**Kick-off: automatic wire-bar film coater**

Paint, ink and adhesive laboratories draw test films by hand, and the speed and pressure of the hand show in the results. We want a benchtop machine that draws a wire-wound rod over a sheet by motor, the same way every time. Plan for 200 a year.

**Work**
- Coated area 420 × 300 mm; wet films of 6 to 200 µm, set by the choice of rod.
- Customers bring their own rods: 9.5 to 12 mm in diameter, 400 mm long, wound over the middle 300 mm.
- Each end of the rod is pressed down with at least 5 N, adjustable, whatever the sheet's thickness.
- Speed is set and read by the operator, up to 167 mm/s, and held within 2 %.
- The machine must also push block applicators, at least 25 mm tall, with 50 N.

**Place**
- Bench space 450 mm wide and 800 mm deep, mains plug excluded. A shelf hangs 400 mm above the bench, and nothing may touch it, in use or at rest.
- At most 25 kg, so that two people can move it.
- Mains 110 to 230 V through an IEC 60320 C14 inlet; 120 W at most.

**Handling**
- The coating surface carries 110 N. Any part that stands up when the machine is parked takes a hand leaning on it with 100 N.
- A trapped hand must feel a steady push of no more than 150 N, and the drive must let go within a second. One button stops everything.
- Coatings, solvent and wash water will be spilled. They must not reach the drive or the electrics.
- The coating surface comes out for washing without tools.

Processes and suppliers are open.

## Design

**What has to move**

The coated area decides the layout. If the rod stands still and the bed moves, 420 mm of bed travelling 420 mm needs at least 840 mm, and the bench gives 800. So the bed stands still and a carriage carries the rod.

The carriage could run on guides beside the bed. The bed is 330 wide, which leaves 15 beyond the film on each side. Two housed ball bushes, each 50 wide, bring that to 430 before there is a wall or any clearance, and the shafts would lie where paint drips. I put the guides under the bed instead. Two posts rise from a saddle to a flat yoke, which passes under the bed and out through slots in its sides. Uprights and a crossbar close the loop above the glass. The housing is then 390 wide and 730 long.

The price is a stack of thin gaps. The yoke runs 3 mm above the deck and 3 mm under the slots' edges, so the welded housing has to be gauged before it is painted.

**Pressing the rod**

A spring's force would change with the sheet's thickness, so I use weights. Each end of the rod sits in the notch of a swing arm. With the rod down, the weights hang 69 mm in front of the pivot, on the operator's side, and a 10 mm rod touches the glass 20.6 mm in front of it. A pair of weights on one arm pulls 1.9 N, so each end gets 1.9 × 69 / 20.6 = 6.4 N. Screwing the weights along their M6 stem gives 5 to 8 N. With a 12 mm rod the middle setting gives 5.5 N. The notch is 12.3 wide, and a screw from the arm's end keeps the rod from turning.

The stroke runs to the rear, so the rod trails its pivots and drag lifts it instead of digging it in. The lever from pivot to glass is 34 mm, so about 10 N of drag takes all the load off, the arms' and the rod's own weight included. A wire rod should need only a few newtons, but a very stiff coating could reach that limit.

Thrown back, each arm rests on a hardened 6 mm pin, which also stops it at the other end of its 180°. A hand leaning with 100 N on the weights at their farthest setting acts 80 mm from the arm. That is 8 N m on the stem's 4.8 mm core, or 750 MPa. An ordinary stud would bend, so the stem is class 12.9, with a yield near 1,080 MPa. Arms, pivot blocks, uprights and crossbar are stainless steel, because they get wiped with solvent.

**Speed and push**

A trapezoidal screw of 16 mm with 4 mm lead would need 2,500 rpm for 167 mm/s, and its thread would slide at 1.8 m/s. That is too fast for a plain nut. A ball screw of 16 × 10 needs only 1,000 rpm, which a 24 V, 48 W gear motor gives directly through an Oldham coupling.

The applicator takes 50 N, and I allow 35 N for seals, wipers and preloaded bearings. Those 85 N need 85 × 10 / (2π × 0.9) = 150 N mm, half of the motor's 0.3 N m. At its full 2 A the motor would push with 170 N, which is more than a trapped hand should meet. The board therefore limits the current to 1.5 A, or 120 N, for coating and to 1 A, or 75 N, for the return. After 0.4 s at the limit it drops the relay.

At 120 N, 85 N can reach the crossbar's upper edge, 141 mm above the shafts. With the bushes 50 mm apart on two shafts, each carries 85 × 141 / 50 / 2 = 120 N, against a rating of 774 N. The 16 mm shafts are supported only at their ends. They may sag by about 0.12 mm under the carriage in mid-stroke, and the swinging arms keep that out of the film.

Shaft supports and screw bearings stand in seats milled into two 12 mm aluminium cross members, each in one set-up. One shaft and the screw are located by their seats. The other shaft follows the saddle, and the nut floats in a forked bracket until it is tightened with the carriage at home. This spares me tight tolerances across the welded housing.

A roller switch ends each stroke, 450 mm apart: 30 mm of run-up, then 420 mm of film. Braking through a resistor has to stop the carriage within 4 mm, and rubber rings on the shafts stand there.

**A flat bed in a wet place**

The film lies on 8 mm float glass, 330 × 637, on a rubber pad. Glass is flat as bought, resists solvents and washes clean. It lies loose between the sheet clamp and two low stops. With the carriage at home it is lifted over the stops, drawn about 100 mm to the rear and taken off.

The bed is a folded steel tray on four hexagon spacers, which act as jacks. One flat of an M5 thread is 0.13 mm. A dial gauge on the crossbar reads the glass, and the spacers are turned until it is within 0.03 mm across and 0.1 mm along.

The deck needs a long opening for the posts. A kerb 6 mm high stands round it, sealed at its foot, and the yoke is cranked to pass 3.5 mm over it. Paint stays on the deck and runs off outward. The vents are in the bottom cover.

**Making it 200 times a year**

Housing, tray, plates and most brackets are laser-cut and folded, which needs no tooling of their own. Bars are sawn and milled; posts and weights are turned. Castings or mouldings would tie up patterns and moulds for very few pieces. Screw, bushes, bearings, motor, power supply and controls are bought.

No cable goes to the carriage. The power supply and the control board sit on angle plates along the side walls, and both are fitted out on the bench. Mains wires run in a sleeve on the right, and sensor wires on the left. The looms are clipped ahead of the carriage and again before each plate.

Assembly starts with the welded housing and its cross members. The two plates and the panel follow, then the screw, then the saddle with its guides, lowered through the deck. The motor comes in from below, and yoke, bed, crossbar and arms go on top. For service, cover, plug and two screws free the motor, and nut and bushes are greased from below.

**Check against the brief**

- Coated area: met. The 450 mm stroke less a run-up of 30 mm leaves 420 mm, and the winding covers 300 mm. Without the run-up, up to about 20 mm of the film would be laid while the carriage accelerates to full speed, outside the 2 %. The 30 mm are half as much again as that estimate, and cost as much in depth and about 0.7 kg.
- Films of 6 to 200 µm: missed at the thin end, the rest to be tested. Loading the rod at its ends bows it by an estimated 0.02 mm, which matters most for the thinnest films: it is over three times 6 µm. Before release the bed needs a soft sheet that resists solvents, on the glass under the work, so that the winding touches all the way across; its hardness and thickness must be found by trial, and it is one more piece to wash, and to take off for block applicators, which need the hard glass. The model doesn't have this sheet yet and shows bare glass.
- Rods of 9.5 to 12 mm: met. The notch takes 12.3 mm, and its screw reaches 3 mm in, where the thinnest rod needs 2.8.
- 5 N at each end: met at rest, 6.4 N with a 10 mm rod and 5.5 N with a 12 mm one at the middle setting. On a 5 mm sheet, the thickest the clamp takes, the 12 mm rod gets only 4.5 N there, and 5.5 N with the weights farthest out. Each newton of drag takes about 0.8 N off each end, so the load during a stroke is to be tested; below 5 N, heavier weights are needed.
- 167 mm/s: to be tested. It takes the motor's full rated 1,000 rpm, and only the light load, half the rated torque, gives a margin. Holding it within 2 %: to be tested. Setting and reading it: met, by a knob and a three-digit meter.
- 50 N push: met once the carriage is moving, with 85 N available. Starting against it at full speed is to be tested, because the drive lets go after 0.4 s at its limit. The crossbar starts 18 mm above the glass, so a 25 mm block meets 7 mm of it.
- Bench space: met at rest and while coating, 400 wide with the rod and about 735 deep. Missed by about 25 mm when the glass is taken out: drawn to the rear past the crossbar, it reaches about 825 mm from the machine's front. If a wall stands behind the bench, the machine must first be pulled 30 mm forward over the bench's edge; its front feet stand 130 mm back and stay on the bench. This stays open: the buyer must be asked whether it may overhang, or the glass must be 25 mm shorter.
- Headroom: met, 340 of 400 mm at the top of the arms' swing with the weights farthest out.
- 25 kg: to be weighed. I estimate 22.7 to 23.7 kg now, and up to about 24 with the soft sheet.
- Mains: met. The supply takes 85 to 264 V, and the motor draws 36 W at its limit, which leaves 84 of the 120 W for the electronics and the supply's losses.
- 110 N on the bed: to be tested. If the glass alone bridged the 591 mm between the studs it would see about 5.4 MPa, its own weight included, but the deck beside its opening is only 1.2 mm sheet.
- 100 N on raised parts: to be tested. The stem holds, at 750 MPa. The load acts 108 mm behind the pivot and the stop pin only 12 mm along the arm, so pin and pivot screw each take 800 to 900 N, and the screw's 8 mm shoulder has to hold about 5 N m on the block.
- Steady push of 150 N: met, 120 N. Release within a second, the blow of the moving parts and the 4 mm stopping distance: to be tested.
- One stop button: met; it drops both relays.
- Spills: to be tested with water and solvent, after three changes. The deck's rear edge needs a drip guard over the mains inlet, the open trimmer hole in the left wall a plug, and the panel an overlay of polyester, because many solvents attack its polycarbonate.
- Washing without tools: met. The loose glass rises 3 mm over the stops, with 18 mm free above it.

One habit is left to the operator: the arms are raised by hand before the return. If that is forgotten, the rod is drawn into the glass, with an estimated 80 N at the return's current limit. That case needs a test too, and an interlock on the return, which isn't in the model yet.

design.py (build123d, millimetres) builds the pieces and their assembly, and ends with product, the parts list, where each made piece names the folder of its shop programs. Its other words: bodies: what moves as one, the first standing still; joins: how the copies of a body hold; joints: a tree, each at 0 in the pose drawn; after: joints that move first; holds_by: the pair that keeps a setting, or hand, or load; stops: copies that meet at the end of a range; couples: gears, screws, belts and cables; followers: pushed along until they touch; springs: their two ends; cables: drawn only; order: each copy with the way it comes from, and how far; show: about six seconds of the product at work; comes_out: pulls right out; beside: lies by the product; in_place: wound, tied or threaded where it sits; carries: the load of its use; yearly: how many are made in a year; spec: the ratings, loads, sizes and flows of such a product; drives: what moves each axis; tools: tool points with their payload; unit: two parts of one bought reducer or screw. Part 1 of 4:

FILE: design.py
"""Automatic wire-bar film coater: a ball screw draws a weighted rod over a glass bed."""

import math

from build123d import *


SIDES = (-1, 1)  # left, right
LOW, HIGH = (Align.CENTER, Align.CENTER, Align.MIN), (Align.CENTER, Align.CENTER, Align.MAX)
M3, M4, M5, M6, M8 = 3, 4, 5, 6, 8
CLEARANCE = {3: 3.4, 4: 4.5, 5: 5.5, 6: 6.6, 8: 9}  # ISO 273, medium
PITCH = {3: 0.5, 4: 0.7, 5: 0.8, 6: 1, 8: 1.25, 12: 1}
CLINCH_HOLE = {3: 4.2, 4: 5.4}  # holes for self-clinching nuts and standoffs
LEAD_IN = 0.5  # chamfer on bores, spigots and turned ends
DRILL_POINT = 140
SMALL_R, CORNER_R = 1, 3  # corners of laser-cut pieces

# Housing
WIDTH, LENGTH = 390, 730
BOTTOM = 40  # underside above the bench
LIP, DECK, NOSE = BOTTOM + 64, BOTTOM + 113, 57  # top of the lip, top of the deck, depth of the sloped nose
SHEET, PLATE = 1.2, 2  # skins; brackets. Each is bent at an inside radius of one thickness
RETURN, FLANGE, RELIEF = 10, 50, 2  # end flanges, side flanges and their bend reliefs
OPENING_W, OPENING_Y, OPENING_R = 256, (112, 721), 6  # deck opening under the bed
KERB_H, KERB_T, KERB_GAP = 6, 2, 0.5  # the kerb that keeps spills out of it, and the gap that its weld closes
STITCH_L, STITCH_DEPTH = 8, 1  # notches in the opening's edge: the kerb is welded in these and nowhere else
STITCH_PITCH, STITCHES = 90, (3, 7)  # their number across each end and along each side
BEAD = 1.5  # sealant round the kerb's foot
COVER_W, COVER_INSET = 316, 3
COVER_SCREWS = [(s * 152.5, y) for s in SIDES for y in (60, 250, 440, 650)]
VENT_L, VENT_W, VENT_PITCH, VENTS = 50, 4, 12, 9
COVER_VENTS = [(x, y) for x in (-70, 70) for y in (270, 530)]
FOOT_X, FOOT_Y = 174, (145, 707)
FEET = [(s * FOOT_X, y) for s in SIDES for y in FOOT_Y]
WALL_X, FLOOR, CEILING = WIDTH / 2 - SHEET, BOTTOM + SHEET, DECK - SHEET
OPENING_L = OPENING_Y[1] - OPENING_Y[0]

# Control panel: x across, s up the slope
PANEL_L = math.hypot(NOSE, DECK - LIP)
PANEL_TILT = math.degrees(math.atan2(DECK - LIP, NOSE))
OVERLAY_W, OVERLAY_H, OVERLAY_T, OVERLAY_PLAY = 388, 73, 0.5, 1.6
PANEL_T = SHEET + OVERLAY_T
METER_AT, METER_CUT = (-120, PANEL_L / 2), (72, 36)
POWER_AT, POWER_HOLE = (-24, 52), 16.2
POT_AT, POT_HOLE, POT_TAB, POT_TAB_HOLE = (POWER_AT[0], 20), 7.3, 7.8, 3
BUTTON_X, BUTTON_PITCH, BUTTON_HOLE = 36, 60, 22.3  # IEC 60947-5-1 mounting hole
BUTTONS_AT = [(BUTTON_X + k * BUTTON_PITCH, PANEL_L / 2) for k in range(3)]  # stop, coat, return

# Bed and sheet clamp
BED_W, BED_L, BED_H, BED_Y = 330, 666, 29, 60
BED_LIFT = 1.5  # the walls stand clear of the deck, so that the bed can be levelled
BED_CORNER, CORNER_GAP = 1, 0.3  # corner reliefs and seams
BED_SLOT = (30, 636)  # the way through the side walls for the yoke, and at each end for a spanner
BED_STUDS = [(s * 139, y) for s in SIDES for y in (24, 615)]  # M5; their spacers leave the yoke a finger's room
BED_WINDOW, BED_WINDOW_Y, BED_WINDOW_R = (250, 150), (130, 305, 480), 10
SPACER_FLATS, SPACER_L, SPACER_THREAD = 10, 20, 10  # each jacks a corner of the bed, by 0.13 a flat, from 1.2 down to 1.5 up
SPACER_CHAMFER = 0.2  # on its flats
PAD_T, GLASS_T, GLASS_GAP = 2, 8, 1
STOP_X, STOP_W, STOP_H = 100, 30, 20  # glass stops
STOP_T, STOP_PITCH, STOP_Z = 3, 16, 19
STOP_FOOT = 5
BAR_W, LOWER_T, UPPER_T = 28, PAD_T + GLASS_T, 8
CLAMP_GAP, CLAMP_OPEN = 1.5, 5
KNOB_X = 148
BAR_SCREWS = (-110, 0, 110)
POCKET_D, POCKET_H = 8.5, 5.5  # spring pockets
SPRING_D, SPRING_WIRE, SPRING_COILS, SPRING_FREE = 7.5, 0.6, 3, 12
BED_TOP = DECK + BED_H
GLASS_TOP, GLASS_L = BED_TOP + LOWER_T, BED_L - BAR_W - GLASS_GAP
BAR_Y, SPRING_L = BED_Y + BAR_W / 2, POCKET_H + CLAMP_GAP

# Carriage above the deck
START, STROKE, OVERRUN = 3, 450, 4  # the stroke's first 30 are the run-up; the home switch opens at START, so that a 12 mm rod swings past the knobs wherever the carriage comes to rest
TRAVEL = (START - OVERRUN, START + STROKE + OVERRUN)  # from buffer to buffer
YOKE_ROOM = 3  # above the deck, which is held to 1, and under the edge of the bed's slot
YOKE_Y, YOKE_Z, YOKE_L = 149, DECK + YOKE_ROOM, 390
YOKE_W, YOKE_T = 35, 8
BED_SLOT_H = YOKE_T + 2 * YOKE_ROOM
YOKE_H, YOKE_CRANK = 16, 6.5  # under the bed it is cranked over the kerb
YOKE_ARCH, YOKE_RISER = 268, 300  # lengths of the relief below and of the raised part, whose step stops what runs along the top
UPRIGHT_X, UPRIGHT_T, UPRIGHT_H = 189, 8, 46
UPRIGHT_FOOT_PITCH, UPRIGHT_THREAD, UPRIGHT_DRILL = 22, 9.5, 11.5
CROSSBAR_L, CROSSBAR_W, CROSSBAR_T, CROSSBAR_PITCH = 388, 25, 10, 13
BLOCK_X, BLOCK_L, BLOCK_H = 170, 60, 16
BLOCK_T, BLOCK_STEP = 12, 2
BLOCK_SCREW, BLOCK_BORE_D, BLOCK_BORE_H = 43, 9.5, 5.4  # from the block's front
PIVOT_INSET = 7  # from the block's front
YOKE_MID, CARRIAGE_REAR = YOKE_Y + YOKE_W / 2, YOKE_Y + YOKE_W
CROSSBAR_Y, CROSSBAR_Z = CARRIAGE_REAR - CROSSBAR_W / 2, YOKE_Z + YOKE_T + UPRIGHT_H
UPRIGHT_HOLES = {"top": [CROSSBAR_Y - YOKE_MID + j * CROSSBAR_PITCH / 2 for j in SIDES], "foot": [j * UPRIGHT_FOOT_PITCH / 2 for j in SIDES]}
BLOCK_Y, BLOCK_Z = CARRIAGE_REAR - BLOCK_L, CROSSBAR_Z + CROSSBAR_T - BLOCK_STEP
PIVOT_Y, PIVOT_Z = BLOCK_Y + PIVOT_INSET, BLOCK_Z + BLOCK_H / 2

# Swing arm: y runs along it from the pivot, z toward its notched face
ARM_T, ARM_L = 9.8, 48
ARM_FACE, ARM_HEEL = 20, 9  # from the pivot to the notched face; to the back and the heel
ARM_TILT = 45  # thrown back on the stop pin
ARM_TOE, ARM_CORNER, ARM_SHOULDER = 5, 4, 17  # chamfers at 45 degrees
ARM_SWING, ARM_DOWN = 180, 168  # to the stop pin; to where a 10 mm rod lies on the glass
NOTCH_Y, NOTCH_FLOOR = 28, 8
NOTCH_W, NOTCH_R = 12.3, 2.2  # seats rods of 9.5 to 12 mm
ROD_SCREW_Z, ROD_SCREW_L, ROD_SCREW_TRAVEL = 14, 16, 3  # ISO 10642 M4, tightened with a key
STEM_STEP, STEM_L, STEM_IN = 4, 80, 8  # the stem stands one step up the shoulder
STEM_THREAD, STEM_DRILL = 9.5, 11
WEIGHT_D, WEIGHT_L, LOCK_L, WEIGHT_GAP = 26, 32, 16, 14
WEIGHT_THREAD, WEIGHT_RANGE = 12, (-WEIGHT_GAP, 18)
PIN_D, PIN_HOLE, PIN_L = 6, 5.97, 24  # stop pin, ISO 8734, 0.02 to 0.04 tight
PIVOT_D, PIVOT_L, PIVOT_THREAD = 8, 12, 11  # shoulder screw, ISO 7379; it leaves the arm 0.2 of end play
PIVOT_HEAD, PIVOT_NECK, PIVOT_RELIEF = (13, 5.5), (4.6, 2.6), (7.5, 2)  # diameter and length
BUSH_OD, BUSH_L = 10, 5.5  # one bush from each side of the arm
BUSH_FLANGE, BUSH_T = 15, 1
ARM_X = BLOCK_X + (BLOCK_T + PIVOT_L) / 2
ROD_WALL = ARM_L - NOTCH_Y - NOTCH_W
STEM_AT = (ARM_L - ARM_SHOULDER + STEM_STEP, STEM_STEP - ARM_HEEL)
PIN_REACH = (ARM_HEEL + PIN_D / 2) / math.sin(math.radians(ARM_TILT))
ROD_D, ROD_L, ROD_WOUND, ROD_WIRE = 10, 400, 300, 0.2
ROD_AT = (-205, 400)  # the rod is sold separately and lies on the bench

# Frame and guides
MEMBER_L, MEMBER_T = 372, 12
FRONT_MEMBER, REAR_MEMBER = (124, 184), (686, 726)
MEMBER_SCREWS = [(s * FOOT_X, y) for s in SIDES for y in (170, 693)]
SEAT, SEAT_PLAY, SEAT_ROOM = 1, 0.1, 2  # milled seats: their depth; play in those that locate; room in those of the shaft that follows the saddle
MEMBER_TOP = FLOOR + MEMBER_T
FRAME_Z = MEMBER_TOP - SEAT
SHAFT_D, SHAFT_X = 16, 100
SUPPORT_W, SUPPORT_L, SUPPORT_H = 48, 16, 44  # SK16
SUPPORT_AXIS, SUPPORT_BASE, SUPPORT_NECK = 27, 8, 25
SUPPORT_PITCH, SUPPORT_CLAMP = 38, 39.5
SLIDER_W, SLIDER_L, SLIDER_H = 50, 44, 38.5  # SC16UU
SLIDER_WING, SLIDER_AXIS, SLIDER_PITCH = 32.5, 19, (36, 34)
SLIDER_BUSH, SLIDER_THREAD = (28, 37), 12
SADDLE_W, SADDLE_L, SADDLE_T = 250, 94, 8
POST_D, POST_SPIGOT, POST_SPIGOT_H = 25, 12, 2.5
POST_THREAD, POST_DRILL, SPIGOT_PLAY = 14, 17, 0.2
BUFFER_D, BUFFER_T, BUFFER_GRIP = 34, 6, 1
SHAFT_Z = FRAME_Z + SUPPORT_AXIS
SLIDER_Z = SHAFT_Z + SLIDER_AXIS
SADDLE_Z = SLIDER_Z - SEAT
POST_H = YOKE_Z + YOKE_CRANK - SADDLE_Z - SADDLE_T
BUFFER_Y = (YOKE_Y + TRAVEL[0] - BUFFER_T, YOKE_Y + SADDLE_L + TRAVEL[1])
SUPPORT_Y = (BUFFER_Y[0] - SUPPORT_L / 2, BUFFER_Y[1] + BUFFER_T + SUPPORT_L / 2)
SHAFT_L = SUPPORT_Y[1] - SUPPORT_Y[0] + SUPPORT_L
SLIDERS = [(s * SHAFT_X, YOKE_Y + y) for s in SIDES for y in (SLIDER_L / 2, SADDLE_L - SLIDER_L / 2)]
SLIDER_SCREWS = [(x + i * SLIDER_PITCH[0] / 2, y + j * SLIDER_PITCH[1] / 2) for x, y in SLIDERS for i in SIDES for j in SIDES]

# Drive
SCREW_Y, NUT_Y, MOTOR_Y = 182, 233, 113  # the screw's shoulder, the nut's seat, the motor's face
SCREW_D, SCREW_LEAD, SCREW_L = 16, 10, 530
JOURNAL_D, JOURNAL_L, JOURNAL_THREAD = 12, 36, 12
DRIVE_END_D, DRIVE_END_L, TAIL_L = 10, 10, 11
GROOVE_D, GROOVE_W = 9.6, 1.1
NUT_D, NUT_L, NUT_FLANGE = 28, 57, 48  # DIN 69051
NUT_FLANGE_T, NUT_FLATS, NUT_PCD = 10, 40, 38
PILLOW_W, PILLOW_H, PILLOW_AXIS = 60, 43, 25  # support units BK12 and BF12
PILLOW_NECK, PILLOW_SHOULDER, PILLOW_PITCH = 35, 32.5, 46
PILLOW_BORE_D, PILLOW_BORE_H = 10.8, 1.5
FIXED_T, FIXED_PITCH, FIXED_COVER = 25, 13, 5  # BK12
COVER_BORE, SLEEVE_D, SLEEVE_L = 25, 17, 28  # its cover's hole; its inner rings with their collars
FLOATING_Y, FLOATING_T, FLOATING_BEARING = 705, 20, (10, 26, 8)  # BF12 and its bearing, 6000
LOCK_NUT_W, LOCK_NUT_T, LOCK_NUT_D = 19, 7, 24  # RN12: flats, thickness, over the corners
GRUB_L, GRUB_TIP = 5, (1.4, 0.7)  # its set screw and the brass tip
BRACKET_W, BRACKET_L, BRACKET_DROP = 54, 30, 8
BRACKET_FORK = NUT_D + 0.6  # the nut finds its place on the screw before its flange is tightened
BRACKET_PITCH, BRACKET_THREAD, BRACKET_DRILL = (42, 16), 11.5, 14
MOTOR_D, GEARBOX_L, CAN_L, ENCODER_L = 42, 30, 60, 12
MOTOR_SHAFT, MOTOR_SHAFT_L, MOTOR_BOSS = 8, 18, 25
MOTOR_PCD, MOTOR_THREAD = 35, 8
MOUNT_W, MOUNT_H, MOUNT_FOOT = 60, 58, 26
MOUNT_R, MOUNT_PITCH, MOUNT_HOLE_Y = 8, 45, 19
REBATE_L, REBATE_H = 20, 4  # under the front member; it locates the motor's bracket
BAY_W, BAY_L, RECESS_R = 30, 15, 4.5  # the coupling passes through this bay when the motor is let down
COUPLING_D, HUB_L, HUB_SCREW = 25, 10, 8.5
DISC_L, TENON_W, TENON_H = 8, 6, 3.5
AXIS_Z, MOUNT_Z = FRAME_Z + PILLOW_AXIS, FLOOR + REBATE_H - PLATE
FIXED_Y, COUPLING_Y = SCREW_Y - FIXED_T, SCREW_Y - JOURNAL_L - 2 * HUB_L - DISC_L
NUT_HOLES = [(NUT_PCD / 2 * math.cos(math.radians(a)), NUT_PCD / 2 * math.sin(math.radians(a))) for a in (0, 45, 135, 180, 225, 315)]
NUT_SCREWS = NUT_HOLES[:4]
MOTOR_SCREWS = [(i * MOTOR_PCD / 8**0.5, j * MOTOR_PCD / 8**0.5) for i in SIDES for j in SIDES]
BRACKET_SCREWS = [(i * BRACKET_PITCH[0] / 2, BRACKET_L / 2 + j * BRACKET_PITCH[1] / 2) for i in SIDES for j in SIDES]
SUPPORT_SCREWS = [(s * SHAFT_X + i * SUPPORT_PITCH / 2, y) for s in SIDES for y in SUPPORT_Y for i in SIDES]
PILLOW_SCREWS = [(s * PILLOW_PITCH / 2, y) for y in (*(FIXED_Y + (FIXED_T + j * FIXED_PITCH) / 2 for j in SIDES), FLOATING_Y + FLOATING_T / 2) for s in SIDES]
MOUNT_SCREWS = [(s * MOUNT_PITCH / 2, MOTOR_Y + MOUNT_HOLE_Y) for s in SIDES]
MEMBER_SEATS = {-SHAFT_X: SUPPORT_W + SEAT_PLAY, 0: PILLOW_W + SEAT_PLAY, SHAFT_X: SUPPORT_W + SEAT_ROOM}  # middle and width
SADDLE_SEATS = {-SHAFT_X: SLIDER_W, 0: BRACKET_W + SEAT_PLAY, SHAFT_X: SLIDER_W}  # the outer two are open, and the bushes bear on their shoulders

# Limit switches
SWITCH_X = -54
SWITCH_TRIP, SWITCH_PRESS, SWITCH_SWING = 3, 5.7, 6.8  # the lever's angle: the contact opens, under the striker's flat, at its end
STRIKER_W, STRIKER_TAB, STRIKER_DROP = 12, 16, 6
STRIKER_RAMP, STRIKER_HOLE = 30, 7
HOLDER_Y, HOLDER_H, HOLDER_FOOT = (-18, 61), 35, 32
HOLDER_REACH, HOLDER_SLOTS = 13, [(5.5, 38), (5.5, 52)]  # these slots set the stroke's end
SLOT_PLAY, HOLDER_LIFT = 4, 2  # their length, and that of the slots that set how far the lever is pressed
STRIKER_FOOT = STRIKER_TAB + STRIKER_DROP / math.tan(math.radians(STRIKER_RAMP))
STRIKER_SCREWS = [(SWITCH_X, YOKE_Y + y) for y in (STRIKER_HOLE, SADDLE_L - STRIKER_HOLE)]

# Electrics
INLET_AT, EARTH_AT = (165, BOTTOM + 78), (160, BOTTOM + 30)  # x and z on the rear wall
TRAY_X, TRAY_Y, TRAY_Z = 189, 345, BOTTOM + 57  # the angle plates of the board and the supply: their outer face, and the middle of what they carry
TRAY_L, TRAY_H, TRAY_FOOT, TRAY_PITCH = 150, 104, 25, 110
TRAY_SCREWS = [(s * FOOT_X, TRAY_Y + j * TRAY_PITCH / 2) for s in SIDES for j in SIDES]
BOARD_L, BOARD_W, BOARD_T = 130, 90, 1.6
BOARD_R, STANDOFF_L = 3, 8
TRIMMER_AT, TRIMMER_HOLE = (-57, -22), 5  # the speed's trimmer is on the board's back, and is set through the wall
BOARD_HOLE, BOARD_HOLES = 3.2, [(x, y) for x in (-60, 0, 60) for y in (-40, 40)]
CONNECTORS = {  # JST: poles, pitch, the socket's margin, width and height, the mated height
    **{f"VH{poles}": (poles, 3.96, 3.9, 8.5, 9.4, 16.5) for poles in (2, 3, 5)}, **{f"XH{poles}": (poles, 2.5, 4.9, 5.75, 7, 9.8) for poles in (2, 3, 4, 5, 6)}}
TAILS = {kind: (1.14, 1.7) if "VH" in kind else (0.64, 1 if kind == "XH2" else 0.95) for kind in CONNECTORS}  # a socket's square tails and their holes
TAIL_OUT = 3.4
# Only the two limit switches have like plugs. Blank poles keep a shorter plug that is pushed into a longer socket from bridging the brake or a rail
SOCKETS = {  # kind, pin 1 on the board, the poles that are wired
    "supply": ("VH2", (31, 37), (0, 1)), "motor": ("VH3", (12, 37), (0, 2)), "buttons": ("XH6", (-34, 37), range(6)),
    "home limit": ("XH2", (-50, 37), (0, 1)), "far limit": ("XH2", (47, 37), (0, 1)),
    "encoder": ("XH4", (-51, -37), (0, 1, 3)), "meter": ("XH5", (-36, -37), (0, 2, 4)), "pot": ("XH3", (-19, -37), (0, 1, 2))}
RECEPTACLE_IN, RECEPTACLE_OUT, RECEPTACLE_WALL = 6.5, 8, 1.3  # insulated push-on receptacles: on the tab, beyond its tip, round it
RECEPTACLE_GRIP = 0.04  # their contact is this much narrower than the tab is thick
CLIP_REACH, CLIP_BAND = 8, 1.2
CLIP_SIZES = {"Signal": 3, "Supply": 5, "Mains": 6, "Sensor": 6, "Loom": 8}
CLIP_X, CLIP_Y, MAINS_Y = 140, 88, 75  # rows of studs under the deck, reached from below between the side flanges
CORNER_Y, TRAY_CLIP_Y = 114, 245  # each run along a side is held at its corner, ahead of the carriage, and again before it leaves for its plate
REAR_CLIPS_Y = (620, 440)  # behind the plates, which slide out between the clips
CLIP_PLACES = {  # under the deck: stud, and the loop's side, left at 0 and rear at 90
    "Mains": [*((CLIP_X, y, 180) for y in (*REAR_CLIPS_Y, TRAY_CLIP_Y, CORNER_Y)), *((x, MAINS_Y, -90) for x in (125, 45))],
    "Loom": [*((-CLIP_X, y, 0) for y in (TRAY_CLIP_Y, CORNER_Y)), *((x, CLIP_Y, 90) for x in (-80, 0, 110))]}
WALL_PLACES = {  # on the side walls: side, y and z of the stud, under which the loop hangs
    "Signal": [(-1, y, BOTTOM + 22) for y in (220, *REAR_CLIPS_Y)],
    "Sensor": [(-1, y, BOTTOM + 56) for y in (CORNER_Y, TRAY_CLIP_Y)], "Supply": [(1, y, BOTTOM + 70) for y in (CORNER_Y, TRAY_CLIP_Y)]}
CLIP_STUDS = [(x, y) for places in CLIP_PLACES.values() for x, y, turn in places]
WELD_STUD_L, WELD_STUD_FLANGE, WELD_STUD_NECK = 10, (5.5, 1), (3.5, 2)  # ISO 13918 PT M4; diameter and height
SHEATH_BORE, SHEATH_R, SHEATH_OUT = 5, 20, 10  # sleeving over the mains wires, which fills their clips: its bend, and its length past the end clips
BREAKOUT_Y, BREAKOUT_L = 271, 30  # here it is cut half open, and three wires drop to the supply
POWER_WIRE, SIGNAL_WIRE = 2.2, 1.4  # 0.75 and 0.3 mm2

# Enclosed power supply
SUPPLY_L = 129  # length
SUPPLY_W = 97  # width
SUPPLY_H = 30  # height
SUPPLY_HOLES = [(i * 52.5, j * 38.5) for i in SIDES for j in SIDES]  # threaded holes in the base, x and y
SUPPLY_THREAD = 3  # their thread
SUPPLY_SCREW_IN = 2  # its maker lets a screw enter the base no deeper
SUPPLY_BOSS = 3.5  # depth of the holes
SUPPLY_ENDS = 7  # screw terminals
SUPPLY_PITCH = 9.5  # terminals, centre to centre
SUPPLY_STEP = 17  # length of the terminals' end
SUPPLY_VENTS = [12, 10]  # ventilation holes along and across
SUPPLY_VENT_X = -8.5  # middle of the ventilation holes

# Mains inlet, IEC 60320 C14
INLET_W = 50  # overall width
INLET_H = 36  # overall height
INLET_CORE = 31  # width of the flange without its screw lugs
INLET_T = 3  # flange thickness
INLET_CUT_W = 27.5  # cut-out width
INLET_CUT_H = 32  # cut-out height
INLET_CUT_R = 2  # largest corner radius of the cut-out
INLET_SCREWS = [-20, 20]  # screws from the middle, along x
INLET_SCREW = 3.4  # screw hole, countersunk for M3
INLET_MOUTH_Y = 5  # middle of the inlet above the middle of the cut-out
INLET_FUSE_Y = -10.2  # middle of the fuse drawer
INLET_BEHIND = 24  # depth of the body behind the panel's outside
INLET_TAB, INLET_TAB_T = 4.8, 0.8  # tab width and thickness
INLET_TAB_L = 8  # tab length
INLET_PINS = [(-7, INLET_MOUTH_Y - 2), (7, INLET_MOUTH_Y - 2), (0, INLET_MOUTH_Y + 2)]  # live, neutral, earth

# V3 roller switch
SWITCH_L = 27.8  # body length
SWITCH_H = 15.9  # body height
SWITCH_T = 10.3  # body thickness
SWITCH_HOLE = 3.1  # mounting holes
SWITCH_HX = 22.2  # holes' distance along the body
SWITCH_HY = 10.3  # holes' distance across the body
SWITCH_PLUNGER = 6.3  # plunger's place along the body, from its middle
SWITCH_FREE = 10.75  # plunger's top above the body's middle, free
SWITCH_TAB = 4.8  # width of the push-on terminals
SWITCH_TAB_T = 0.5  # terminals' thickness
SWITCH_TAB_L = 8  # terminals' length
SWITCH_COMMON, SWITCH_NC, SWITCH_NO = -9, 4.5, -1.5  # the common terminal's place along the body, the others' across it
SWITCH_HINGE = -11.5  # lever's hinge along the body, from its middle
SWITCH_TILT = 6.89  # lever's slope when free
SWITCH_LEVER = 25  # lever's length from its hinge to its tip or to the roller's axis
SWITCH_ROLLER = 4.8  # roller's diameter
SWITCH_SCREWS = [(s * SWITCH_HX / 2, -s * SWITCH_HY / 2) for s in SIDES]
SWITCH_PIVOT = (SWITCH_HINGE, SWITCH_H / 2 + 0.25, SWITCH_T / 2)
ROLLER_RISE = 1.2 + SWITCH_ROLLER / 2

# Each switch opens on the striker's ramp, at the stroke's start and end; the carriage stops within the overrun
TRIPPED, PRESSED = (Vector(SWITCH_PIVOT) + Vector(SWITCH_LEVER, ROLLER_RISE).rotate(Axis.Z, SWITCH_TILT - angle) for angle in (SWITCH_TRIP, SWITCH_PRESS))
RAMP = math.radians(STRIKER_RAMP)
TRIP_INSET = STRIKER_FOOT - (PLATE + SWITCH_ROLLER / 2) * math.tan(RAMP / 2) - (TRIPPED.Y - PRESSED.Y) / math.tan(RAMP) + TRIPPED.X
SWITCH_Y = (YOKE_Y + START + TRIP_INSET, YOKE_Y + SADDLE_L + START + STROKE - TRIP_INSET)
SWITCH_Z = SADDLE_Z - PLATE - STRIKER_DROP - SWITCH_ROLLER / 2 - PRESSED.Y
HOLDER_SCREWS = [(SWITCH_X + s * x, middle + s * y) for s, middle in zip(SIDES, SWITCH_Y) for x, y in HOLDER_SLOTS]

# Panel controls and clamp knobs
METER_BEZEL, METER_WINDOW, METER_H = (76, 40), (62, 26), 4
METER_DEPTH, METER_PINS = 22, 2.5
DIGIT_W, DIGIT_H, DIGIT_PITCH, SEGMENT = 7, 13, 12, 1.6
BUTTON_BEZEL, BUTTON_H, BUTTON_CAP = 25, 10, 22
BUTTON_BARREL, BUTTON_TRAVEL, BUTTON_DEPTH = 22, 3, 52
BUTTON_TERMINAL = 14
POWER_BEZEL, POWER_H, POWER_CAP = 19, 5, 13.5
POWER_RISE, POWER_BARREL, POWER_TRAVEL = 8, 16, 2.5
POWER_DEPTH, POWER_TAB, POWER_BLADE = 20, 3.5, (0.5, 2.8, 7)
POT_D, POT_DEPTH, POT_BUSH = 16.5, 8.5, 7
POT_SHAFT, POT_SHAFT_L, POT_FLAT = 6, 15, 4.5
POT_FLAT_L, POT_LUG, POT_REACH = 7.5, 5, 17.5
POT_LUG_Z = -3.5
DIAL_D, DIAL_TOP, DIAL_H, DIAL_LIFT = 21, 19, 14, 0.8
STAR_D, STAR_H, STAR_HUB = 25, 17, 12
STAR_HUB_H, STAR_FLARE, STAR_LOBES = 9, 4, 6
STAR_STUD, STAR_ANCHOR = 20, 10
FOOT_D, FOOT_TIP, FOOT_H = 30, 25, 25
FOOT_STUD, FOOT_PLATE = 25, 2
LUG_B, LUG_T, LUG_F = 8, 0.75, 7
LUG_H, LUG_BARREL, LUG_SLEEVE = 10, 3.3, 4.3

# Standard fasteners by thread size
CAP_HEAD = {3: (5.5, 2.5), 4: (7, 3), 5: (8.5, 4), 6: (10, 5)}  # ISO 4762: head, key
DOME_HEAD = {3: (5.7, 1.65, 2), 4: (7.6, 2.2, 2.5), 5: (9.5, 2.75, 3)}  # ISO 7380: head, height, key
SUNK_HEAD = 2.24  # ISO 10642: head over thread
HEX_NUT = {3: (5.5, 2.4), 4: (7, 3.2), 5: (8, 4.7), 8: (13, 6.8)}  # ISO 4032: flats, height
NYLON_RING = (5.2, 4)  # ISO 10511 M3: diameter, height
WASHER = {3: (3.2, 7, 0.5), 4: (4.3, 9, 0.8), 5: (5.3, 10, 1)}  # ISO 7089
TOOTHED_WASHER = {4: (4.3, 8, 0.5), 5: (5.3, 10, 0.6)}  # DIN 6798 A
CLINCH_BODY = {3: (6.3, 1.5), 4: (7.9, 2)}


# Made pieces


def inset(points, t):
    """The line that runs t to the right of the one through points."""
    ways = [(Vector(b) - Vector(a)).normalized() for a, b in zip(points, points[1:])]
    rights = [Vector(w.Y, -w.X) for w in ways]
    mitres = [rights[0], *((a + b) / (1 + a.dot(b)) for a, b in zip(rights, rights[1:])), rights[-1]]
    return [Vector(p) + m * t for p, m in zip(points, mitres)]


def folded(plane, points, t):
    """The section of a folded sheet that lies to the right of points."""
    line, back = [Vector(p) for p in points], inset(points, t)
    with BuildSketch(plane) as section:
        Polygon(*[(p.X, p.Y) for p in back + line[::-1]], align=None)
        for k in range(1, len(line) - 1):
            turns_right = (line[k] - line[k - 1]).cross(line[k + 1] - line[k]).Z < 0
            fillet(section.vertices().sort_by_distance(line[k])[0], 2 * t if turns_right else t)
            fillet(section.vertices().sort_by_distance(back[k])[0], t if turns_right else 2 * t)
    return section.sketch


def tapped(d, thread, drill):
    """The room of a blind tapped hole that runs down from z = 0."""
    core = (d - PITCH[d]) / 2
    with BuildPart() as room:
        with BuildSketch(Plane.XZ):
            Polygon((0, 0), (0, -drill - core / math.tan(math.radians(DRILL_POINT / 2))), (core, -drill), (core, -thread), (d / 2, -thread), (d / 2, 0), align=None)
        revolve(axis=Axis.Z)
    return room.part


UP, DOWN, REAR, FRONT, RIGHT, LEFT = (0, 0, 0), (180, 0, 0), (-90, 0, 0), (90, 0, 0), (0, 90, 0), (0, -90, 0)  # where a piece's z points
PANEL = Location((0, 0, LIP), (PANEL_TILT, 0, 0))
PROFILE = [(RETURN, BOTTOM), (0, BOTTOM), (0, LIP), (NOSE, DECK), (LENGTH, DECK), (LENGTH, BOTTOM), (LENGTH - RETURN, BOTTOM)]
STEM = Location((0, *STEM_AT), (-90 - ARM_TILT, 0, 0))


def panel_holes(plane, play=0):
    with BuildSketch(plane) as holes:
        with Locations(METER_AT):
            Rectangle(METER_CUT[0] + play, METER_CUT[1] + play)
        with Locations(POWER_AT):
            Circle(POWER_HOLE / 2)
        with Locations(POT_AT):
            Circle(POT_HOLE / 2)
            with Locations((0, -POT_TAB)):
                Circle(POT_TAB_HOLE / 2)
        with Locations(*BUTTONS_AT):
            Circle(BUTTON_HOLE / 2)
    return holes.sketch


def make_housing():
    with BuildPart() as housing:
        extrude(folded(Plane.YZ, PROFILE, SHEET), WIDTH / 2, both=True)
        extrude(panel_holes(Plane(PANEL)), 2 * SHEET, both=True, mode=Mode.SUBTRACT)
        with BuildSketch(Plane.XY.offset(DECK)):
            with Locations((0, sum(OPENING_Y) / 2)):
                RectangleRounded(OPENING_W, OPENING_L, OPENING_R)
                with GridLocations(STITCH_PITCH, OPENING_L, STITCHES[0], 2):
                    Rectangle(STITCH_L, 2 * STITCH_DEPTH)
                with GridLocations(OPENING_W, STITCH_PITCH, 2, STITCHES[1]):
                    Rectangle(2 * STITCH_DEPTH, STITCH_L)
            with Locations(*[(x, BED_Y + y) for x, y in BED_STUDS]):
                Circle(CLEARANCE[M5] / 2)
            with Locations(*CLIP_STUDS):
                Circle(M4 / 2)
        extrude(amount=-SHEET, mode=Mode.SUBTRACT)
        with BuildSketch(Plane.XZ.offset(-LENGTH)):  # inlet and earth stud
            with Locations(INLET_AT):
                RectangleRounded(INLET_CUT_W, INLET_CUT_H, INLET_CUT_R)
                with Locations(*[(x, 0) for x in INLET_SCREWS]):
                    Circle(CLINCH_HOLE[M3] / 2)
            with Locations(EARTH_AT):
                Circle(M4 / 2)
        extrude(amount=SHEET, mode=Mode.SUBTRACT)
    return housing.part


def make_kerb():  # stitched from inside into the deck's notches, with no fillet outside
    with BuildPart() as kerb:
        with BuildSketch():
            with Locations((0, OPENING_L / 2)):
                RectangleRounded(OPENING_W + 2 * KERB_T, OPENING_L + 2 * KERB_T, OPENING_R + KERB_T)
                RectangleRounded(OPENING_W, OPENING_L, OPENING_R, mode=Mode.SUBTRACT)
            Rectangle(KERB_GAP, 3 * KERB_T, mode=Mode.SUBTRACT)
        extrude(amount=KERB_H)
    return kerb.part


def side_wall(side):
    # a side of the housing with its bottom flange
    inner = [(p.X, p.Y) for p in inset(PROFILE, SHEET)]
    edge, flange_l, top = WIDTH / 2, LENGTH - 2 * (RETURN + RELIEF), BOTTOM + 3 * SHEET
    with BuildPart() as wall:
        with BuildSketch(Plane.YZ.offset(WALL_X)) as plate:
            Polygon(*inner[-2:0:-1], align=None)
            fillet(plate.vertices(), SHEET)
            with Locations((LENGTH / 2, top)):
                Rectangle(LENGTH - 2 * RETURN, 3 * SHEET, align=(Align.CENTER, Align.MAX), mode=Mode.SUBTRACT)
            if side < 0:
                with Locations((TRAY_Y, TRAY_Z)), Locations(TRIMMER_AT):
                    Circle(TRIMMER_HOLE / 2, mode=Mode.SUBTRACT)
        extrude(amount=SHEET)
        extrude(folded(Plane.XZ.offset(-LENGTH / 2), [(edge, top), (edge, BOTTOM), (edge - FLANGE, BOTTOM)], SHEET), flange_l / 2, both=True)
        with BuildSketch(Plane.XY.offset(BOTTOM)):
            for d, spots in ((CLINCH_HOLE[M4], COVER_SCREWS), (CLEARANCE[M4], MEMBER_SCREWS + TRAY_SCREWS), (CLEARANCE[M8], FEET)):
                with Locations(*[(x, y) for x, y in spots if x > 0]):
                    Circle(d / 2)
        extrude(amount=SHEET, mode=Mode.SUBTRACT)
        if side < 0:
            mirror(about=Plane.YZ, mode=Mode.REPLACE)
    return wall.part


def make_left_side():
    return side_wall(-1)


def make_right_side():
    return side_wall(1)


def member_threads(front, rear):
    """The tapped holes of a cross member, by their size."""
    threads = {M4: HOLDER_SCREWS + MEMBER_SCREWS + MOUNT_SCREWS, M5: SUPPORT_SCREWS, M6: PILLOW_SCREWS, M8: FEET}
    return {d: [(x, y) for x, y in spots if front < y < rear] for d, spots in threads.items()}


def cross_member(front, rear):
    # a bar on the side flanges that carries one end of the guides and the screw; its three seats are milled in one set-up
    with BuildPart() as member:
        with Locations((0, (front + rear) / 2, 0)):
            Box(MEMBER_L, rear - front, MEMBER_T, align=LOW)
            for x, width in MEMBER_SEATS.items():
                with Locations((x, 0, MEMBER_T)):
                    Box(width, rear - front, SEAT, align=HIGH, mode=Mode.SUBTRACT)
        for d, spots in member_threads(front, rear).items():
            with Locations(*spots):
                Hole(d / 2)
    return member.part


def make_front_member():
    with BuildPart() as member:
        add(cross_member(*FRONT_MEMBER))
        for width, length, height in ((MOUNT_W + SEAT_PLAY, REBATE_L, REBATE_H), (BAY_W, BAY_L, MEMBER_T)):
            with BuildSketch(), Locations((0, FRONT_MEMBER[0])):
                RectangleRounded(width, 2 * length, RECESS_R)
            extrude(amount=height, mode=Mode.SUBTRACT)
    return member.part


def make_rear_member():
    return cross_member(*REAR_MEMBER)


def angle_plate(holes):
    # it is fitted out on the bench, stands on a side flange and is screwed from below
    with BuildPart() as plate:
        extrude(folded(Plane.XZ, [(TRAY_FOOT, 0), (0, 0), (0, TRAY_H)], PLATE), TRAY_L / 2, both=True)
        fillet(plate.edges().filter_by(Axis.X).group_by(Axis.Z)[-1] + plate.edges().filter_by(Axis.Z).group_by(Axis.X)[-1], CORNER_R)
        with BuildSketch(Plane.YZ), Locations((0, TRAY_Z - FLOOR)):
            for d, spots in holes.items():
                with Locations(*spots):
                    Circle(d / 2)
        extrude(amount=PLATE, mode=Mode.SUBTRACT)
        with Locations((TRAY_X - FOOT_X, 0)), GridLocations(0, TRAY_PITCH, 1, 2):
            Hole(CLINCH_HOLE[M4] / 2)
    return plate.part


def make_board_plate():
    return angle_plate({CLINCH_HOLE[M3]: BOARD_HOLES, TRIMMER_HOLE: [TRIMMER_AT]})


def make_supply_plate():
    return angle_plate({CLEARANCE[M3]: SUPPLY_HOLES})


def make_bottom_cover():
    with BuildPart() as cover:
        with BuildSketch():
            with Locations((0, LENGTH / 2)):
                RectangleRounded(COVER_W, LENGTH - 2 * COVER_INSET, CORNER_R)
            with Locations(*COVER_SCREWS):
                Circle(CLEARANCE[M4] / 2, mode=Mode.SUBTRACT)
            with Locations(*COVER_VENTS), GridLocations(0, VENT_PITCH, 1, VENTS):
                SlotOverall(VENT_L, VENT_W, mode=Mode.SUBTRACT)
        extrude(amount=SHEET)
    return cover.part


def make_overlay():
    with BuildPart() as overlay:
        with BuildSketch(), Locations((0, PANEL_L / 2)):
            RectangleRounded(OVERLAY_W, OVERLAY_H, SMALL_R)
        extrude(amount=OVERLAY_T)
        extrude(panel_holes(Plane.XY, OVERLAY_PLAY), OVERLAY_T, mode=Mode.SUBTRACT)
    return overlay.part


def make_bed_support():
    half, bend = BED_W / 2, 2 * SHEET
    with BuildPart() as bed:
        extrude(folded(Plane.YZ, [(0, BED_LIFT), (0, BED_H), (BED_L, BED_H), (BED_L, BED_LIFT)], SHEET), half - bend - BED_CORNER, both=True)
        extrude(folded(Plane.XZ.offset(-BED_L / 2), [(-half, BED_LIFT), (-half, BED_H), (half, BED_H), (half, BED_LIFT)], SHEET), BED_L / 2 - bend - BED_CORNER, both=True)
        with BuildSketch(Plane.XY.offset(BED_LIFT)), Locations((0, BED_L / 2)):  # the end walls close the corners
            with GridLocations(0, BED_L - SHEET, 1, 2):
                Rectangle(BED_W, SHEET)
            with GridLocations(BED_W - SHEET, 0, 2, 1):
                Rectangle(SHEET, BED_L - 2 * (SHEET + CORNER_GAP))
        extrude(amount=BED_H - bend - BED_LIFT)
        with BuildSketch(Plane.YZ), Locations((sum(BED_SLOT) / 2, 0)):
            RectangleRounded(BED_SLOT[1] - BED_SLOT[0], 2 * BED_SLOT_H, CORNER_R)
        extrude(amount=half, both=True, mode=Mode.SUBTRACT)
        with BuildSketch(Plane.XY.offset(BED_H)):
            with Locations(*[(0, y) for y in BED_WINDOW_Y]):
                RectangleRounded(*BED_WINDOW, BED_WINDOW_R)
            with Locations(*BED_STUDS):
                Circle(M5 / 2)
            with Locations(*[(x, BAR_W / 2) for x in BAR_SCREWS]):
                Circle(CLEARANCE[M4] / 2)
            with Locations(*[(s * KNOB_X, BAR_W / 2) for s in SIDES]):
                Circle(CLEARANCE[M6] / 2)
        extrude(amount=-SHEET, mode=Mode.SUBTRACT)
        with BuildSketch(Plane.XZ.offset(-BED_L)):
            with Locations(*[(s * STOP_X, STOP_Z) for s in SIDES]), GridLocations(STOP_PITCH, 0, 2, 1):
                Circle(CLINCH_HOLE[M3] / 2)
        extrude(amount=SHEET, mode=Mode.SUBTRACT)
    return bed.part


def make_bed_spacer():  # a jack: it stands on the deck and is turned on the bed's stud by a spanner through the side slot
    reach = SPACER_FLATS / 2 + 2 * LEAD_IN
    with BuildPart() as spacer:
        extrude(hexagon(0, SPACER_FLATS), SPACER_L)
        with BuildSketch(Plane.XZ) as turned:
            Rectangle(reach, SPACER_L, align=Align.MIN)
            chamfer(turned.vertices().group_by(Axis.X)[-1], SPACER_CHAMFER + 2 * LEAD_IN)
        revolve(axis=Axis.Z, mode=Mode.INTERSECT)
        Hole(M5 / 2)
        with Locations((0, 0, SPACER_THREAD)):
            Cylinder(CLEARANCE[M5] / 2, SPACER_L, align=LOW, mode=Mode.SUBTRACT)
    return spacer.part


def make_glass_pad():
    with BuildPart() as pad:
        with BuildSketch():
            RectangleRounded(BED_W, GLASS_L, SMALL_R)
        extrude(amount=PAD_T)
    return pad.part


def make_glass_stop():
    with BuildPart() as stop:
        with BuildSketch():
            with Locations((0, STOP_H / 2 - STOP_FOOT)):
                RectangleRounded(STOP_W, STOP_H, CORNER_R)
            with GridLocations(STOP_PITCH, 0, 2, 1):
                Circle(CLEARANCE[M3] / 2, mode=Mode.SUBTRACT)
        extrude(amount=STOP_T)
    return stop.part


def make_lower_clamp_bar():
    with BuildPart() as bar:
        Box(BED_W, BAR_W, LOWER_T, align=LOW)
        with GridLocations(2 * KNOB_X, 0, 2, 1):
            Hole(M5 / 2)
        with Locations(*[(x, 0) for x in BAR_SCREWS]):
            Hole(M4 / 2)
    return bar.part


def make_upper_clamp_bar():
    with BuildPart() as bar:
        Box(BED_W, BAR_W, UPPER_T, align=LOW)
        with GridLocations(2 * KNOB_X, 0, 2, 1):
            Hole(CLEARANCE[M5] / 2)
            Cylinder(POCKET_D / 2, POCKET_H, align=LOW, mode=Mode.SUBTRACT)
    return bar.part


def make_clamp_spring():
    with BuildPart() as spring:
        Cylinder(SPRING_D / 2, SPRING_L, align=LOW)
        Hole(SPRING_D / 2 - SPRING_WIRE)
    return spring.part


def make_saddle():
    with BuildPart() as saddle:
        Box(SADDLE_W, SADDLE_L, SADDLE_T, align=(Align.CENTER, Align.MIN, Align.MIN))
        for x, width in SADDLE_SEATS.items():
            with Locations((x, SADDLE_L / 2)):
                Box(width, SADDLE_L, SEAT, align=LOW, mode=Mode.SUBTRACT)
        with Locations(*[(x, y - YOKE_Y) for x, y in SLIDER_SCREWS], *[(x, NUT_Y - YOKE_Y - y) for x, y in BRACKET_SCREWS]):
            Hole(CLEARANCE[M5] / 2)
        with Locations(*[(x, y - YOKE_Y) for x, y in STRIKER_SCREWS]):
            Hole(M4 / 2)
        with Locations(*[Location((s * SHAFT_X, YOKE_W / 2, SEAT), DOWN) for s in SIDES]):
            CounterSinkHole(CLEARANCE[M6] / 2, SUNK_HEAD * M6 / 2, counter_sink_angle=90)
    return saddle.part


def make_post():
    with BuildPart() as post:
        Cylinder(POST_D / 2, POST_H, align=LOW)
        chamfer(post.edges().filter_by(GeomType.CIRCLE), LEAD_IN)
        Cylinder((POST_SPIGOT - SPIGOT_PLAY) / 2, POST_H + POST_SPIGOT_H, align=LOW)
        chamfer(post.edges().sort_by(Axis.Z)[-1], LEAD_IN)
        with Locations(Location((0, 0, POST_H + POST_SPIGOT_H), UP), Location((0, 0, 0), DOWN)):
            add(tapped(M6, POST_THREAD + POST_SPIGOT_H, POST_DRILL + POST_SPIGOT_H), mode=Mode.SUBTRACT)
    return post.part


def make_yoke():
    with BuildPart() as yoke:
        Box(YOKE_L, YOKE_W, YOKE_T, align=LOW)
        Box(YOKE_RISER, YOKE_W, YOKE_H, align=LOW)
        Box(YOKE_ARCH, YOKE_W, YOKE_CRANK, align=LOW, mode=Mode.SUBTRACT)
        with Locations(*[Location((s * SHAFT_X, 0, YOKE_CRANK), DOWN) for s in SIDES]):  # seats of the posts
            CounterBoreHole(CLEARANCE[M6] / 2, POST_SPIGOT / 2, POST_SPIGOT_H + LEAD_IN)
        chamfer(yoke.edges().filter_by(GeomType.CIRCLE).group_by(Axis.Z)[0], LEAD_IN)
        with Locations(*[Location((s * UPRIGHT_X, j * UPRIGHT_FOOT_PITCH / 2, 0), DOWN) for s in SIDES for j in SIDES]):
            CounterSinkHole(CLEARANCE[M4] / 2, SUNK_HEAD * M4 / 2, counter_sink_angle=90)
    return yoke.part


def make_upright():
    with BuildPart() as upright:
        Box(UPRIGHT_T, YOKE_W, UPRIGHT_H, align=LOW)
        with Locations(*[Location((0, y, UPRIGHT_H), UP) for y in UPRIGHT_HOLES["top"]], *[Location((0, y, 0), DOWN) for y in UPRIGHT_HOLES["foot"]]):
            add(tapped(M4, UPRIGHT_THREAD, UPRIGHT_DRILL), mode=Mode.SUBTRACT)
    return upright.part


def make_crossbar():
    with BuildPart() as bar:
        Box(CROSSBAR_L, CROSSBAR_W, CROSSBAR_T, align=LOW)
        with GridLocations(2 * UPRIGHT_X, CROSSBAR_PITCH, 2, 2):
            Hole(CLEARANCE[M4] / 2)
        with Locations(*[(s * BLOCK_X, BLOCK_Y + BLOCK_SCREW - CROSSBAR_Y) for s in SIDES]):
            Hole(M5 / 2)
    return bar.part


def make_pivot_block():
    with BuildPart() as block:
        Box(BLOCK_T, BLOCK_L, BLOCK_H, align=(Align.CENTER, Align.MIN, Align.MIN))
        with Locations((0, BLOCK_L, 0)):  # the step squares it on the crossbar
            Box(BLOCK_T, CROSSBAR_W, BLOCK_STEP, align=(Align.CENTER, Align.MAX, Align.MIN), mode=Mode.SUBTRACT)
        with Locations((0, BLOCK_SCREW, BLOCK_H)):
            CounterBoreHole(CLEARANCE[M5] / 2, BLOCK_BORE_D / 2, BLOCK_BORE_H)
        with BuildSketch(Plane.YZ), Locations((PIVOT_INSET, BLOCK_H / 2)):
            Circle(M6 / 2)
            with Locations((PIN_REACH, 0)):
                Circle(PIN_HOLE / 2)
        extrude(amount=BLOCK_T / 2, both=True, mode=Mode.SUBTRACT)
    return block.part


def arm_outline(plane, notched=True):
    with BuildSketch(plane) as outline:
        Polygon((-ARM_HEEL, ARM_CORNER - ARM_HEEL), (ARM_CORNER - ARM_HEEL, -ARM_HEEL), (ARM_L - ARM_SHOULDER, -ARM_HEEL), (ARM_L, ARM_SHOULDER - ARM_HEEL),
                (ARM_L, ARM_FACE), (ARM_TOE - ARM_HEEL, ARM_FACE), (-ARM_HEEL, ARM_FACE - ARM_TOE), align=None)
        if notched:
            with Locations((NOTCH_Y, NOTCH_FLOOR)):
                RectangleRounded(NOTCH_W, ARM_FACE, NOTCH_R, align=Align.MIN, mode=Mode.SUBTRACT)
    return outline.sketch


def make_arm():
    with BuildPart() as arm:
        extrude(arm_outline(Plane.YZ), ARM_T / 2, both=True)
        Cylinder(BUSH_OD / 2, ARM_T, rotation=RIGHT, mode=Mode.SUBTRACT)
        chamfer(arm.edges().filter_by(GeomType.CIRCLE).filter_by(lambda e: e.radius > NOTCH_R + 1), BUSH_T)
        with Locations(Location((0, ARM_L, ROD_SCREW_Z), REAR)):
            Cylinder(M4 / 2, ROD_WALL, align=HIGH, mode=Mode.SUBTRACT)
        with Locations(STEM):
            add(tapped(M6, STEM_THREAD, STEM_DRILL), mode=Mode.SUBTRACT)
    return arm.part

def make_weight():
    with BuildPart() as body:
        Cylinder(WEIGHT_D / 2, WEIGHT_L, align=LOW)
        chamfer(body.edges().filter_by(GeomType.CIRCLE), LEAD_IN)
        Hole(M6 / 2)
        Cylinder(CLEARANCE[M6] / 2, WEIGHT_L - WEIGHT_THREAD, align=LOW, mode=Mode.SUBTRACT)
    return body.part


def make_lock_weight():
    with BuildPart() as body:
        Cylinder(WEIGHT_D / 2, LOCK_L, align=LOW)
        chamfer(body.edges().filter_by(GeomType.CIRCLE), LEAD_IN)
        Hole(M6 / 2)
    return body.part


def fork_outline(plane):
    # the nut bracket, about the screw's axis; it is lowered over the nut
    with BuildSketch(plane) as outline:
        with Locations((0, -BRACKET_DROP)):
            Rectangle(BRACKET_W, SLIDER_Z - AXIS_Z + BRACKET_DROP, align=(Align.CENTER, Align.MIN))
        Circle(BRACKET_FORK / 2, mode=Mode.SUBTRACT)
        Rectangle(BRACKET_FORK, BRACKET_FORK, align=(Align.CENTER, Align.MAX), mode=Mode.SUBTRACT)
        chamfer(outline.vertices().group_by(Axis.Y)[0], 2 * LEAD_IN)
    return outline.sketch


def make_nut_bracket():
    with BuildPart() as bracket:
        extrude(fork_outline(Plane.XZ), BRACKET_L, dir=(0, 1, 0))
        with Locations(*[Location((x, 0, z), FRONT) for x, z in NUT_SCREWS], *[Location((x, y, SLIDER_Z - AXIS_Z), UP) for x, y in BRACKET_SCREWS]):
            add(tapped(M5, BRACKET_THREAD, BRACKET_DRILL), mode=Mode.SUBTRACT)
    return bracket.part


def make_motor_bracket():
    with BuildPart() as bracket:
        extrude(folded(Plane.YZ, [(MOUNT_FOOT, 0), (0, 0), (0, MOUNT_H)], PLATE), MOUNT_W / 2, both=True)
        fillet(bracket.edges().filter_by(Axis.Y).group_by(Axis.Z)[-1], MOUNT_R)
        with BuildSketch(Plane.XZ), Locations((0, AXIS_Z - MOUNT_Z)):
            Circle((MOTOR_BOSS + SPIGOT_PLAY) / 2)  # it centres the motor
            with Locations(*MOTOR_SCREWS):
                Circle(CLEARANCE[M3] / 2)
        extrude(amount=-PLATE, mode=Mode.SUBTRACT)
        with Locations((0, MOUNT_HOLE_Y)), GridLocations(MOUNT_PITCH, 0, 2, 1):
            Hole(CLEARANCE[M4] / 2)
    return bracket.part


def make_switch_bracket():
    back, free = -SWITCH_T / 2 - PLATE, 2.5 * PLATE
    with BuildPart() as bracket:
        with BuildSketch(Plane.YZ.offset(back)) as plate:
            with Locations((HOLDER_Y[0], free)):
                Rectangle(HOLDER_Y[1] - HOLDER_Y[0], HOLDER_H - free, align=Align.MIN)
            fillet(plate.vertices().group_by(Axis.Y)[-1], PLATE)
            with Locations(*[(y, SWITCH_Z - MEMBER_TOP + z) for y, z in SWITCH_SCREWS]):
                SlotCenterToCenter(HOLDER_LIFT, CLEARANCE[M3], rotation=90, mode=Mode.SUBTRACT)
        extrude(amount=PLATE)
        extrude(folded(Plane.XZ.offset(-HOLDER_Y[1]), [(HOLDER_REACH, 0), (back, 0), (back, free)], PLATE), HOLDER_FOOT, dir=(0, -1, 0))
        with BuildSketch(), Locations(*HOLDER_SLOTS):
            SlotCenterToCenter(SLOT_PLAY, CLEARANCE[M4], rotation=90)
        extrude(amount=PLATE, mode=Mode.SUBTRACT)
    return bracket.part


def make_striker():
    ramps = [(0, 0), (STRIKER_TAB, 0), (STRIKER_FOOT, -STRIKER_DROP), (SADDLE_L - STRIKER_FOOT, -STRIKER_DROP), (SADDLE_L - STRIKER_TAB, 0), (SADDLE_L, 0)]
    with BuildPart() as striker:
        extrude(folded(Plane.YZ, ramps, PLATE), STRIKER_W / 2, both=True)
        with Locations(*[(0, y - YOKE_Y) for x, y in STRIKER_SCREWS]):
            Hole(CLEARANCE[M4] / 2)
    return striker.part


def make_buffer():
    with BuildPart() as buffer:
        Cylinder(BUFFER_D / 2, BUFFER_T, align=LOW)
        Hole((SHAFT_D - BUFFER_GRIP) / 2)  # it grips the shaft
    return buffer.part


def make_control_board():
    with BuildPart() as board:
        with BuildSketch():
            RectangleRounded(BOARD_L, BOARD_W, BOARD_R)
            with Locations(*BOARD_HOLES):
                Circle(BOARD_HOLE / 2, mode=Mode.SUBTRACT)
            for kind, (x, y), wired in SOCKETS.values():
                with Locations(*[(x + k * CONNECTORS[kind][1], y) for k in range(CONNECTORS[kind][0])]):
                    Circle(TAILS[kind][1] / 2, mode=Mode.SUBTRACT)
        extrude(amount=BOARD_T)
    return board.part


# Bought units


def make_glass():
    with BuildPart() as glass:
        Box(BED_W, GLASS_L, GLASS_T, align=LOW)
        chamfer(glass.edges(), LEAD_IN)
    return glass.part


def make_coating_rod():  # the winding is drawn plain
    with BuildPart() as rod:
        Cylinder(ROD_D / 2, ROD_L)
        chamfer(rod.edges().filter_by(GeomType.CIRCLE), 1)
        Cylinder(ROD_D / 2 + ROD_WIRE, ROD_WOUND)
    return rod.part


def make_guide_shaft():
    with BuildPart() as shaft:
        Cylinder(SHAFT_D / 2, SHAFT_L, align=LOW)
        chamfer(shaft.edges().filter_by(GeomType.CIRCLE), 1)
    return shaft.part


def make_shaft_support():
    with BuildPart() as support:
        with BuildSketch(Plane.XZ):
            Rectangle(SUPPORT_W, SUPPORT_BASE, align=(Align.CENTER, Align.MIN))
            Rectangle(SUPPORT_NECK, SUPPORT_H, align=(Align.CENTER, Align.MIN))
            with Locations((0, SUPPORT_AXIS)):
                Circle(SHAFT_D / 2, mode=Mode.SUBTRACT)
                Rectangle(1.5, SUPPORT_H, align=(Align.CENTER, Align.MIN), mode=Mode.SUBTRACT)
        extrude(amount=SUPPORT_L / 2, both=True)
        with GridLocations(SUPPORT_PITCH, 0, 2, 1):
            Hole(CLEARANCE[5] / 2)
        with Locations(Location((SUPPORT_NECK / 2, 0, SUPPORT_CLAMP), RIGHT)):
            CounterBoreHole(CLEARANCE[4] / 2, 3.7, 4, SUPPORT_NECK / 2)
            Hole(4 / 2)
    return support.part


def make_ball_bush():
    bush_d, bush_l = SLIDER_BUSH
    with BuildPart() as block:
        with BuildSketch(Plane.XZ):
            Polygon((0, 0), (SLIDER_W / 2, 0), (SLIDER_W / 2, SLIDER_WING), (bush_d * 0.45, SLIDER_WING), (bush_d * 0.35, SLIDER_H), (0, SLIDER_H), align=None)
            mirror(about=Plane.YZ)
        extrude(amount=SLIDER_L / 2, both=True)
        with Locations(Location((0, 0, SLIDER_AXIS), FRONT)):
            Cylinder(bush_d / 2, SLIDER_L, mode=Mode.SUBTRACT)
            Cylinder(bush_d / 2, bush_l)
            Hole(SHAFT_D / 2 + 0.02)
        with GridLocations(*SLIDER_PITCH, 2, 2):
            Hole(4.3 / 2)
            Cylinder(5 / 2, SLIDER_THREAD, align=LOW, mode=Mode.SUBTRACT)
    return block.part


def make_ball_screw():  # the right-hand ball track is drawn plain
    tail, _, width = FLOATING_BEARING
    with BuildPart() as screw:
        Cylinder(SCREW_D / 2, SCREW_L, align=LOW)
        chamfer(screw.edges().filter_by(GeomType.CIRCLE), 0.8)
        Cylinder(JOURNAL_D / 2, JOURNAL_L, align=HIGH)
        Cylinder(DRIVE_END_D / 2, JOURNAL_L + DRIVE_END_L, align=HIGH)
        Cylinder(tail / 2, SCREW_L + TAIL_L, align=LOW)
        ends = screw.edges().filter_by(GeomType.CIRCLE).sort_by(Axis.Z)
        chamfer([ends[0], ends[-1]], LEAD_IN)
        with BuildSketch(Plane.XY.offset(SCREW_L + width)):  # DIN 471 groove
            Circle(tail)
            Circle(GROOVE_D / 2, mode=Mode.SUBTRACT)
        extrude(amount=GROOVE_W, mode=Mode.SUBTRACT)
    return screw.part


def make_ball_nut():
    with BuildPart() as nut:
        with BuildSketch():
            Circle(NUT_FLANGE / 2)
            Rectangle(NUT_FLANGE, NUT_FLATS, mode=Mode.INTERSECT)
            with Locations(*NUT_HOLES):
                Circle(CLEARANCE[5] / 2, mode=Mode.SUBTRACT)
        extrude(amount=-NUT_FLANGE_T)
        Cylinder(NUT_D / 2 - 0.02, NUT_L - NUT_FLANGE_T, align=LOW)
        chamfer(nut.edges().sort_by(Axis.Z)[-1], 0.8)
        Hole(SCREW_D / 2 + 0.2)
        with Locations((0, 0, -NUT_FLANGE_T), (0, 0, NUT_L - NUT_FLANGE_T)):  # seats of the wipers
            Cylinder((SCREW_D + NUT_D) / 4, 2, mode=Mode.SUBTRACT)
    return nut.part


def support_unit(length, bore, rows):  # the holes for mounting it by its face are left undrawn
    with BuildPart() as unit:
        with BuildSketch(Plane.XZ):
            with Locations((0, -PILLOW_AXIS)):
                Rectangle(PILLOW_W, PILLOW_SHOULDER, align=(Align.CENTER, Align.MIN))
                Rectangle(PILLOW_NECK, PILLOW_H, align=(Align.CENTER, Align.MIN))
            Circle(bore / 2, mode=Mode.SUBTRACT)
        extrude(amount=-length)
        with Locations((0, length / 2, PILLOW_SHOULDER - PILLOW_AXIS)), GridLocations(PILLOW_PITCH, FIXED_PITCH, 2, rows):
            CounterBoreHole(CLEARANCE[M6] / 2, PILLOW_BORE_D / 2, PILLOW_BORE_H)
    return unit.part


def make_fixed_block():
    with BuildPart() as block:
        add(support_unit(FIXED_T, SLEEVE_D + 0.2, 2))
        with BuildSketch(Plane.XZ):
            RectangleRounded(PILLOW_NECK - 1, PILLOW_NECK - 1, CORNER_R)
            Circle(COVER_BORE / 2, mode=Mode.SUBTRACT)
        extrude(amount=FIXED_COVER)
    return block.part


def make_floating_block():
    return support_unit(FLOATING_T, FLOATING_BEARING[1], 1)


def make_inner_ring(bore, outside, width):
    with BuildPart() as ring:
        Cylinder(bore / 2 + 0.16 * (outside - bore), width, align=LOW)
        Hole(bore / 2)
    return ring.part


def make_outer_ring(bore, outside, width):
    with BuildPart() as ring:
        Cylinder(outside / 2, width, align=LOW)
        chamfer(ring.edges().filter_by(GeomType.CIRCLE), 0.3)
        with Locations((0, 0, 0), (0, 0, width)):  # the seals lie below the faces
            Cylinder(outside / 2 - 0.16 * (outside - bore), 1, mode=Mode.SUBTRACT)
        Hole(bore / 2 + 0.16 * (outside - bore) + 0.1)
    return ring.part


def make_circlip():
    with BuildPart() as ring:
        with BuildSketch():
            with Locations((0, 0.4)):
                Circle(GROOVE_D / 2 + 1.4)
            with Locations((0, -GROOVE_D / 2 - 0.7)):
                RectangleRounded(8.4, 4.8, 1)
            Circle(GROOVE_D / 2, mode=Mode.SUBTRACT)
            Rectangle(2.4, GROOVE_D, align=(Align.CENTER, Align.MAX), mode=Mode.SUBTRACT)
            with Locations((0, -GROOVE_D / 2 - 1.4)), GridLocations(5.4, 0, 2, 1):
                Circle(0.75, mode=Mode.SUBTRACT)
        extrude(amount=1)
    return ring.part


MOTOR_SOCKET = Location(Plane((0.5 - MOTOR_D / 2, 2 * CONNECTORS["VH5"][1], -GEARBOX_L - CAN_L - ENCODER_L / 2), x_dir=(0, -1, 0), z_dir=(-1, 0, 0)))
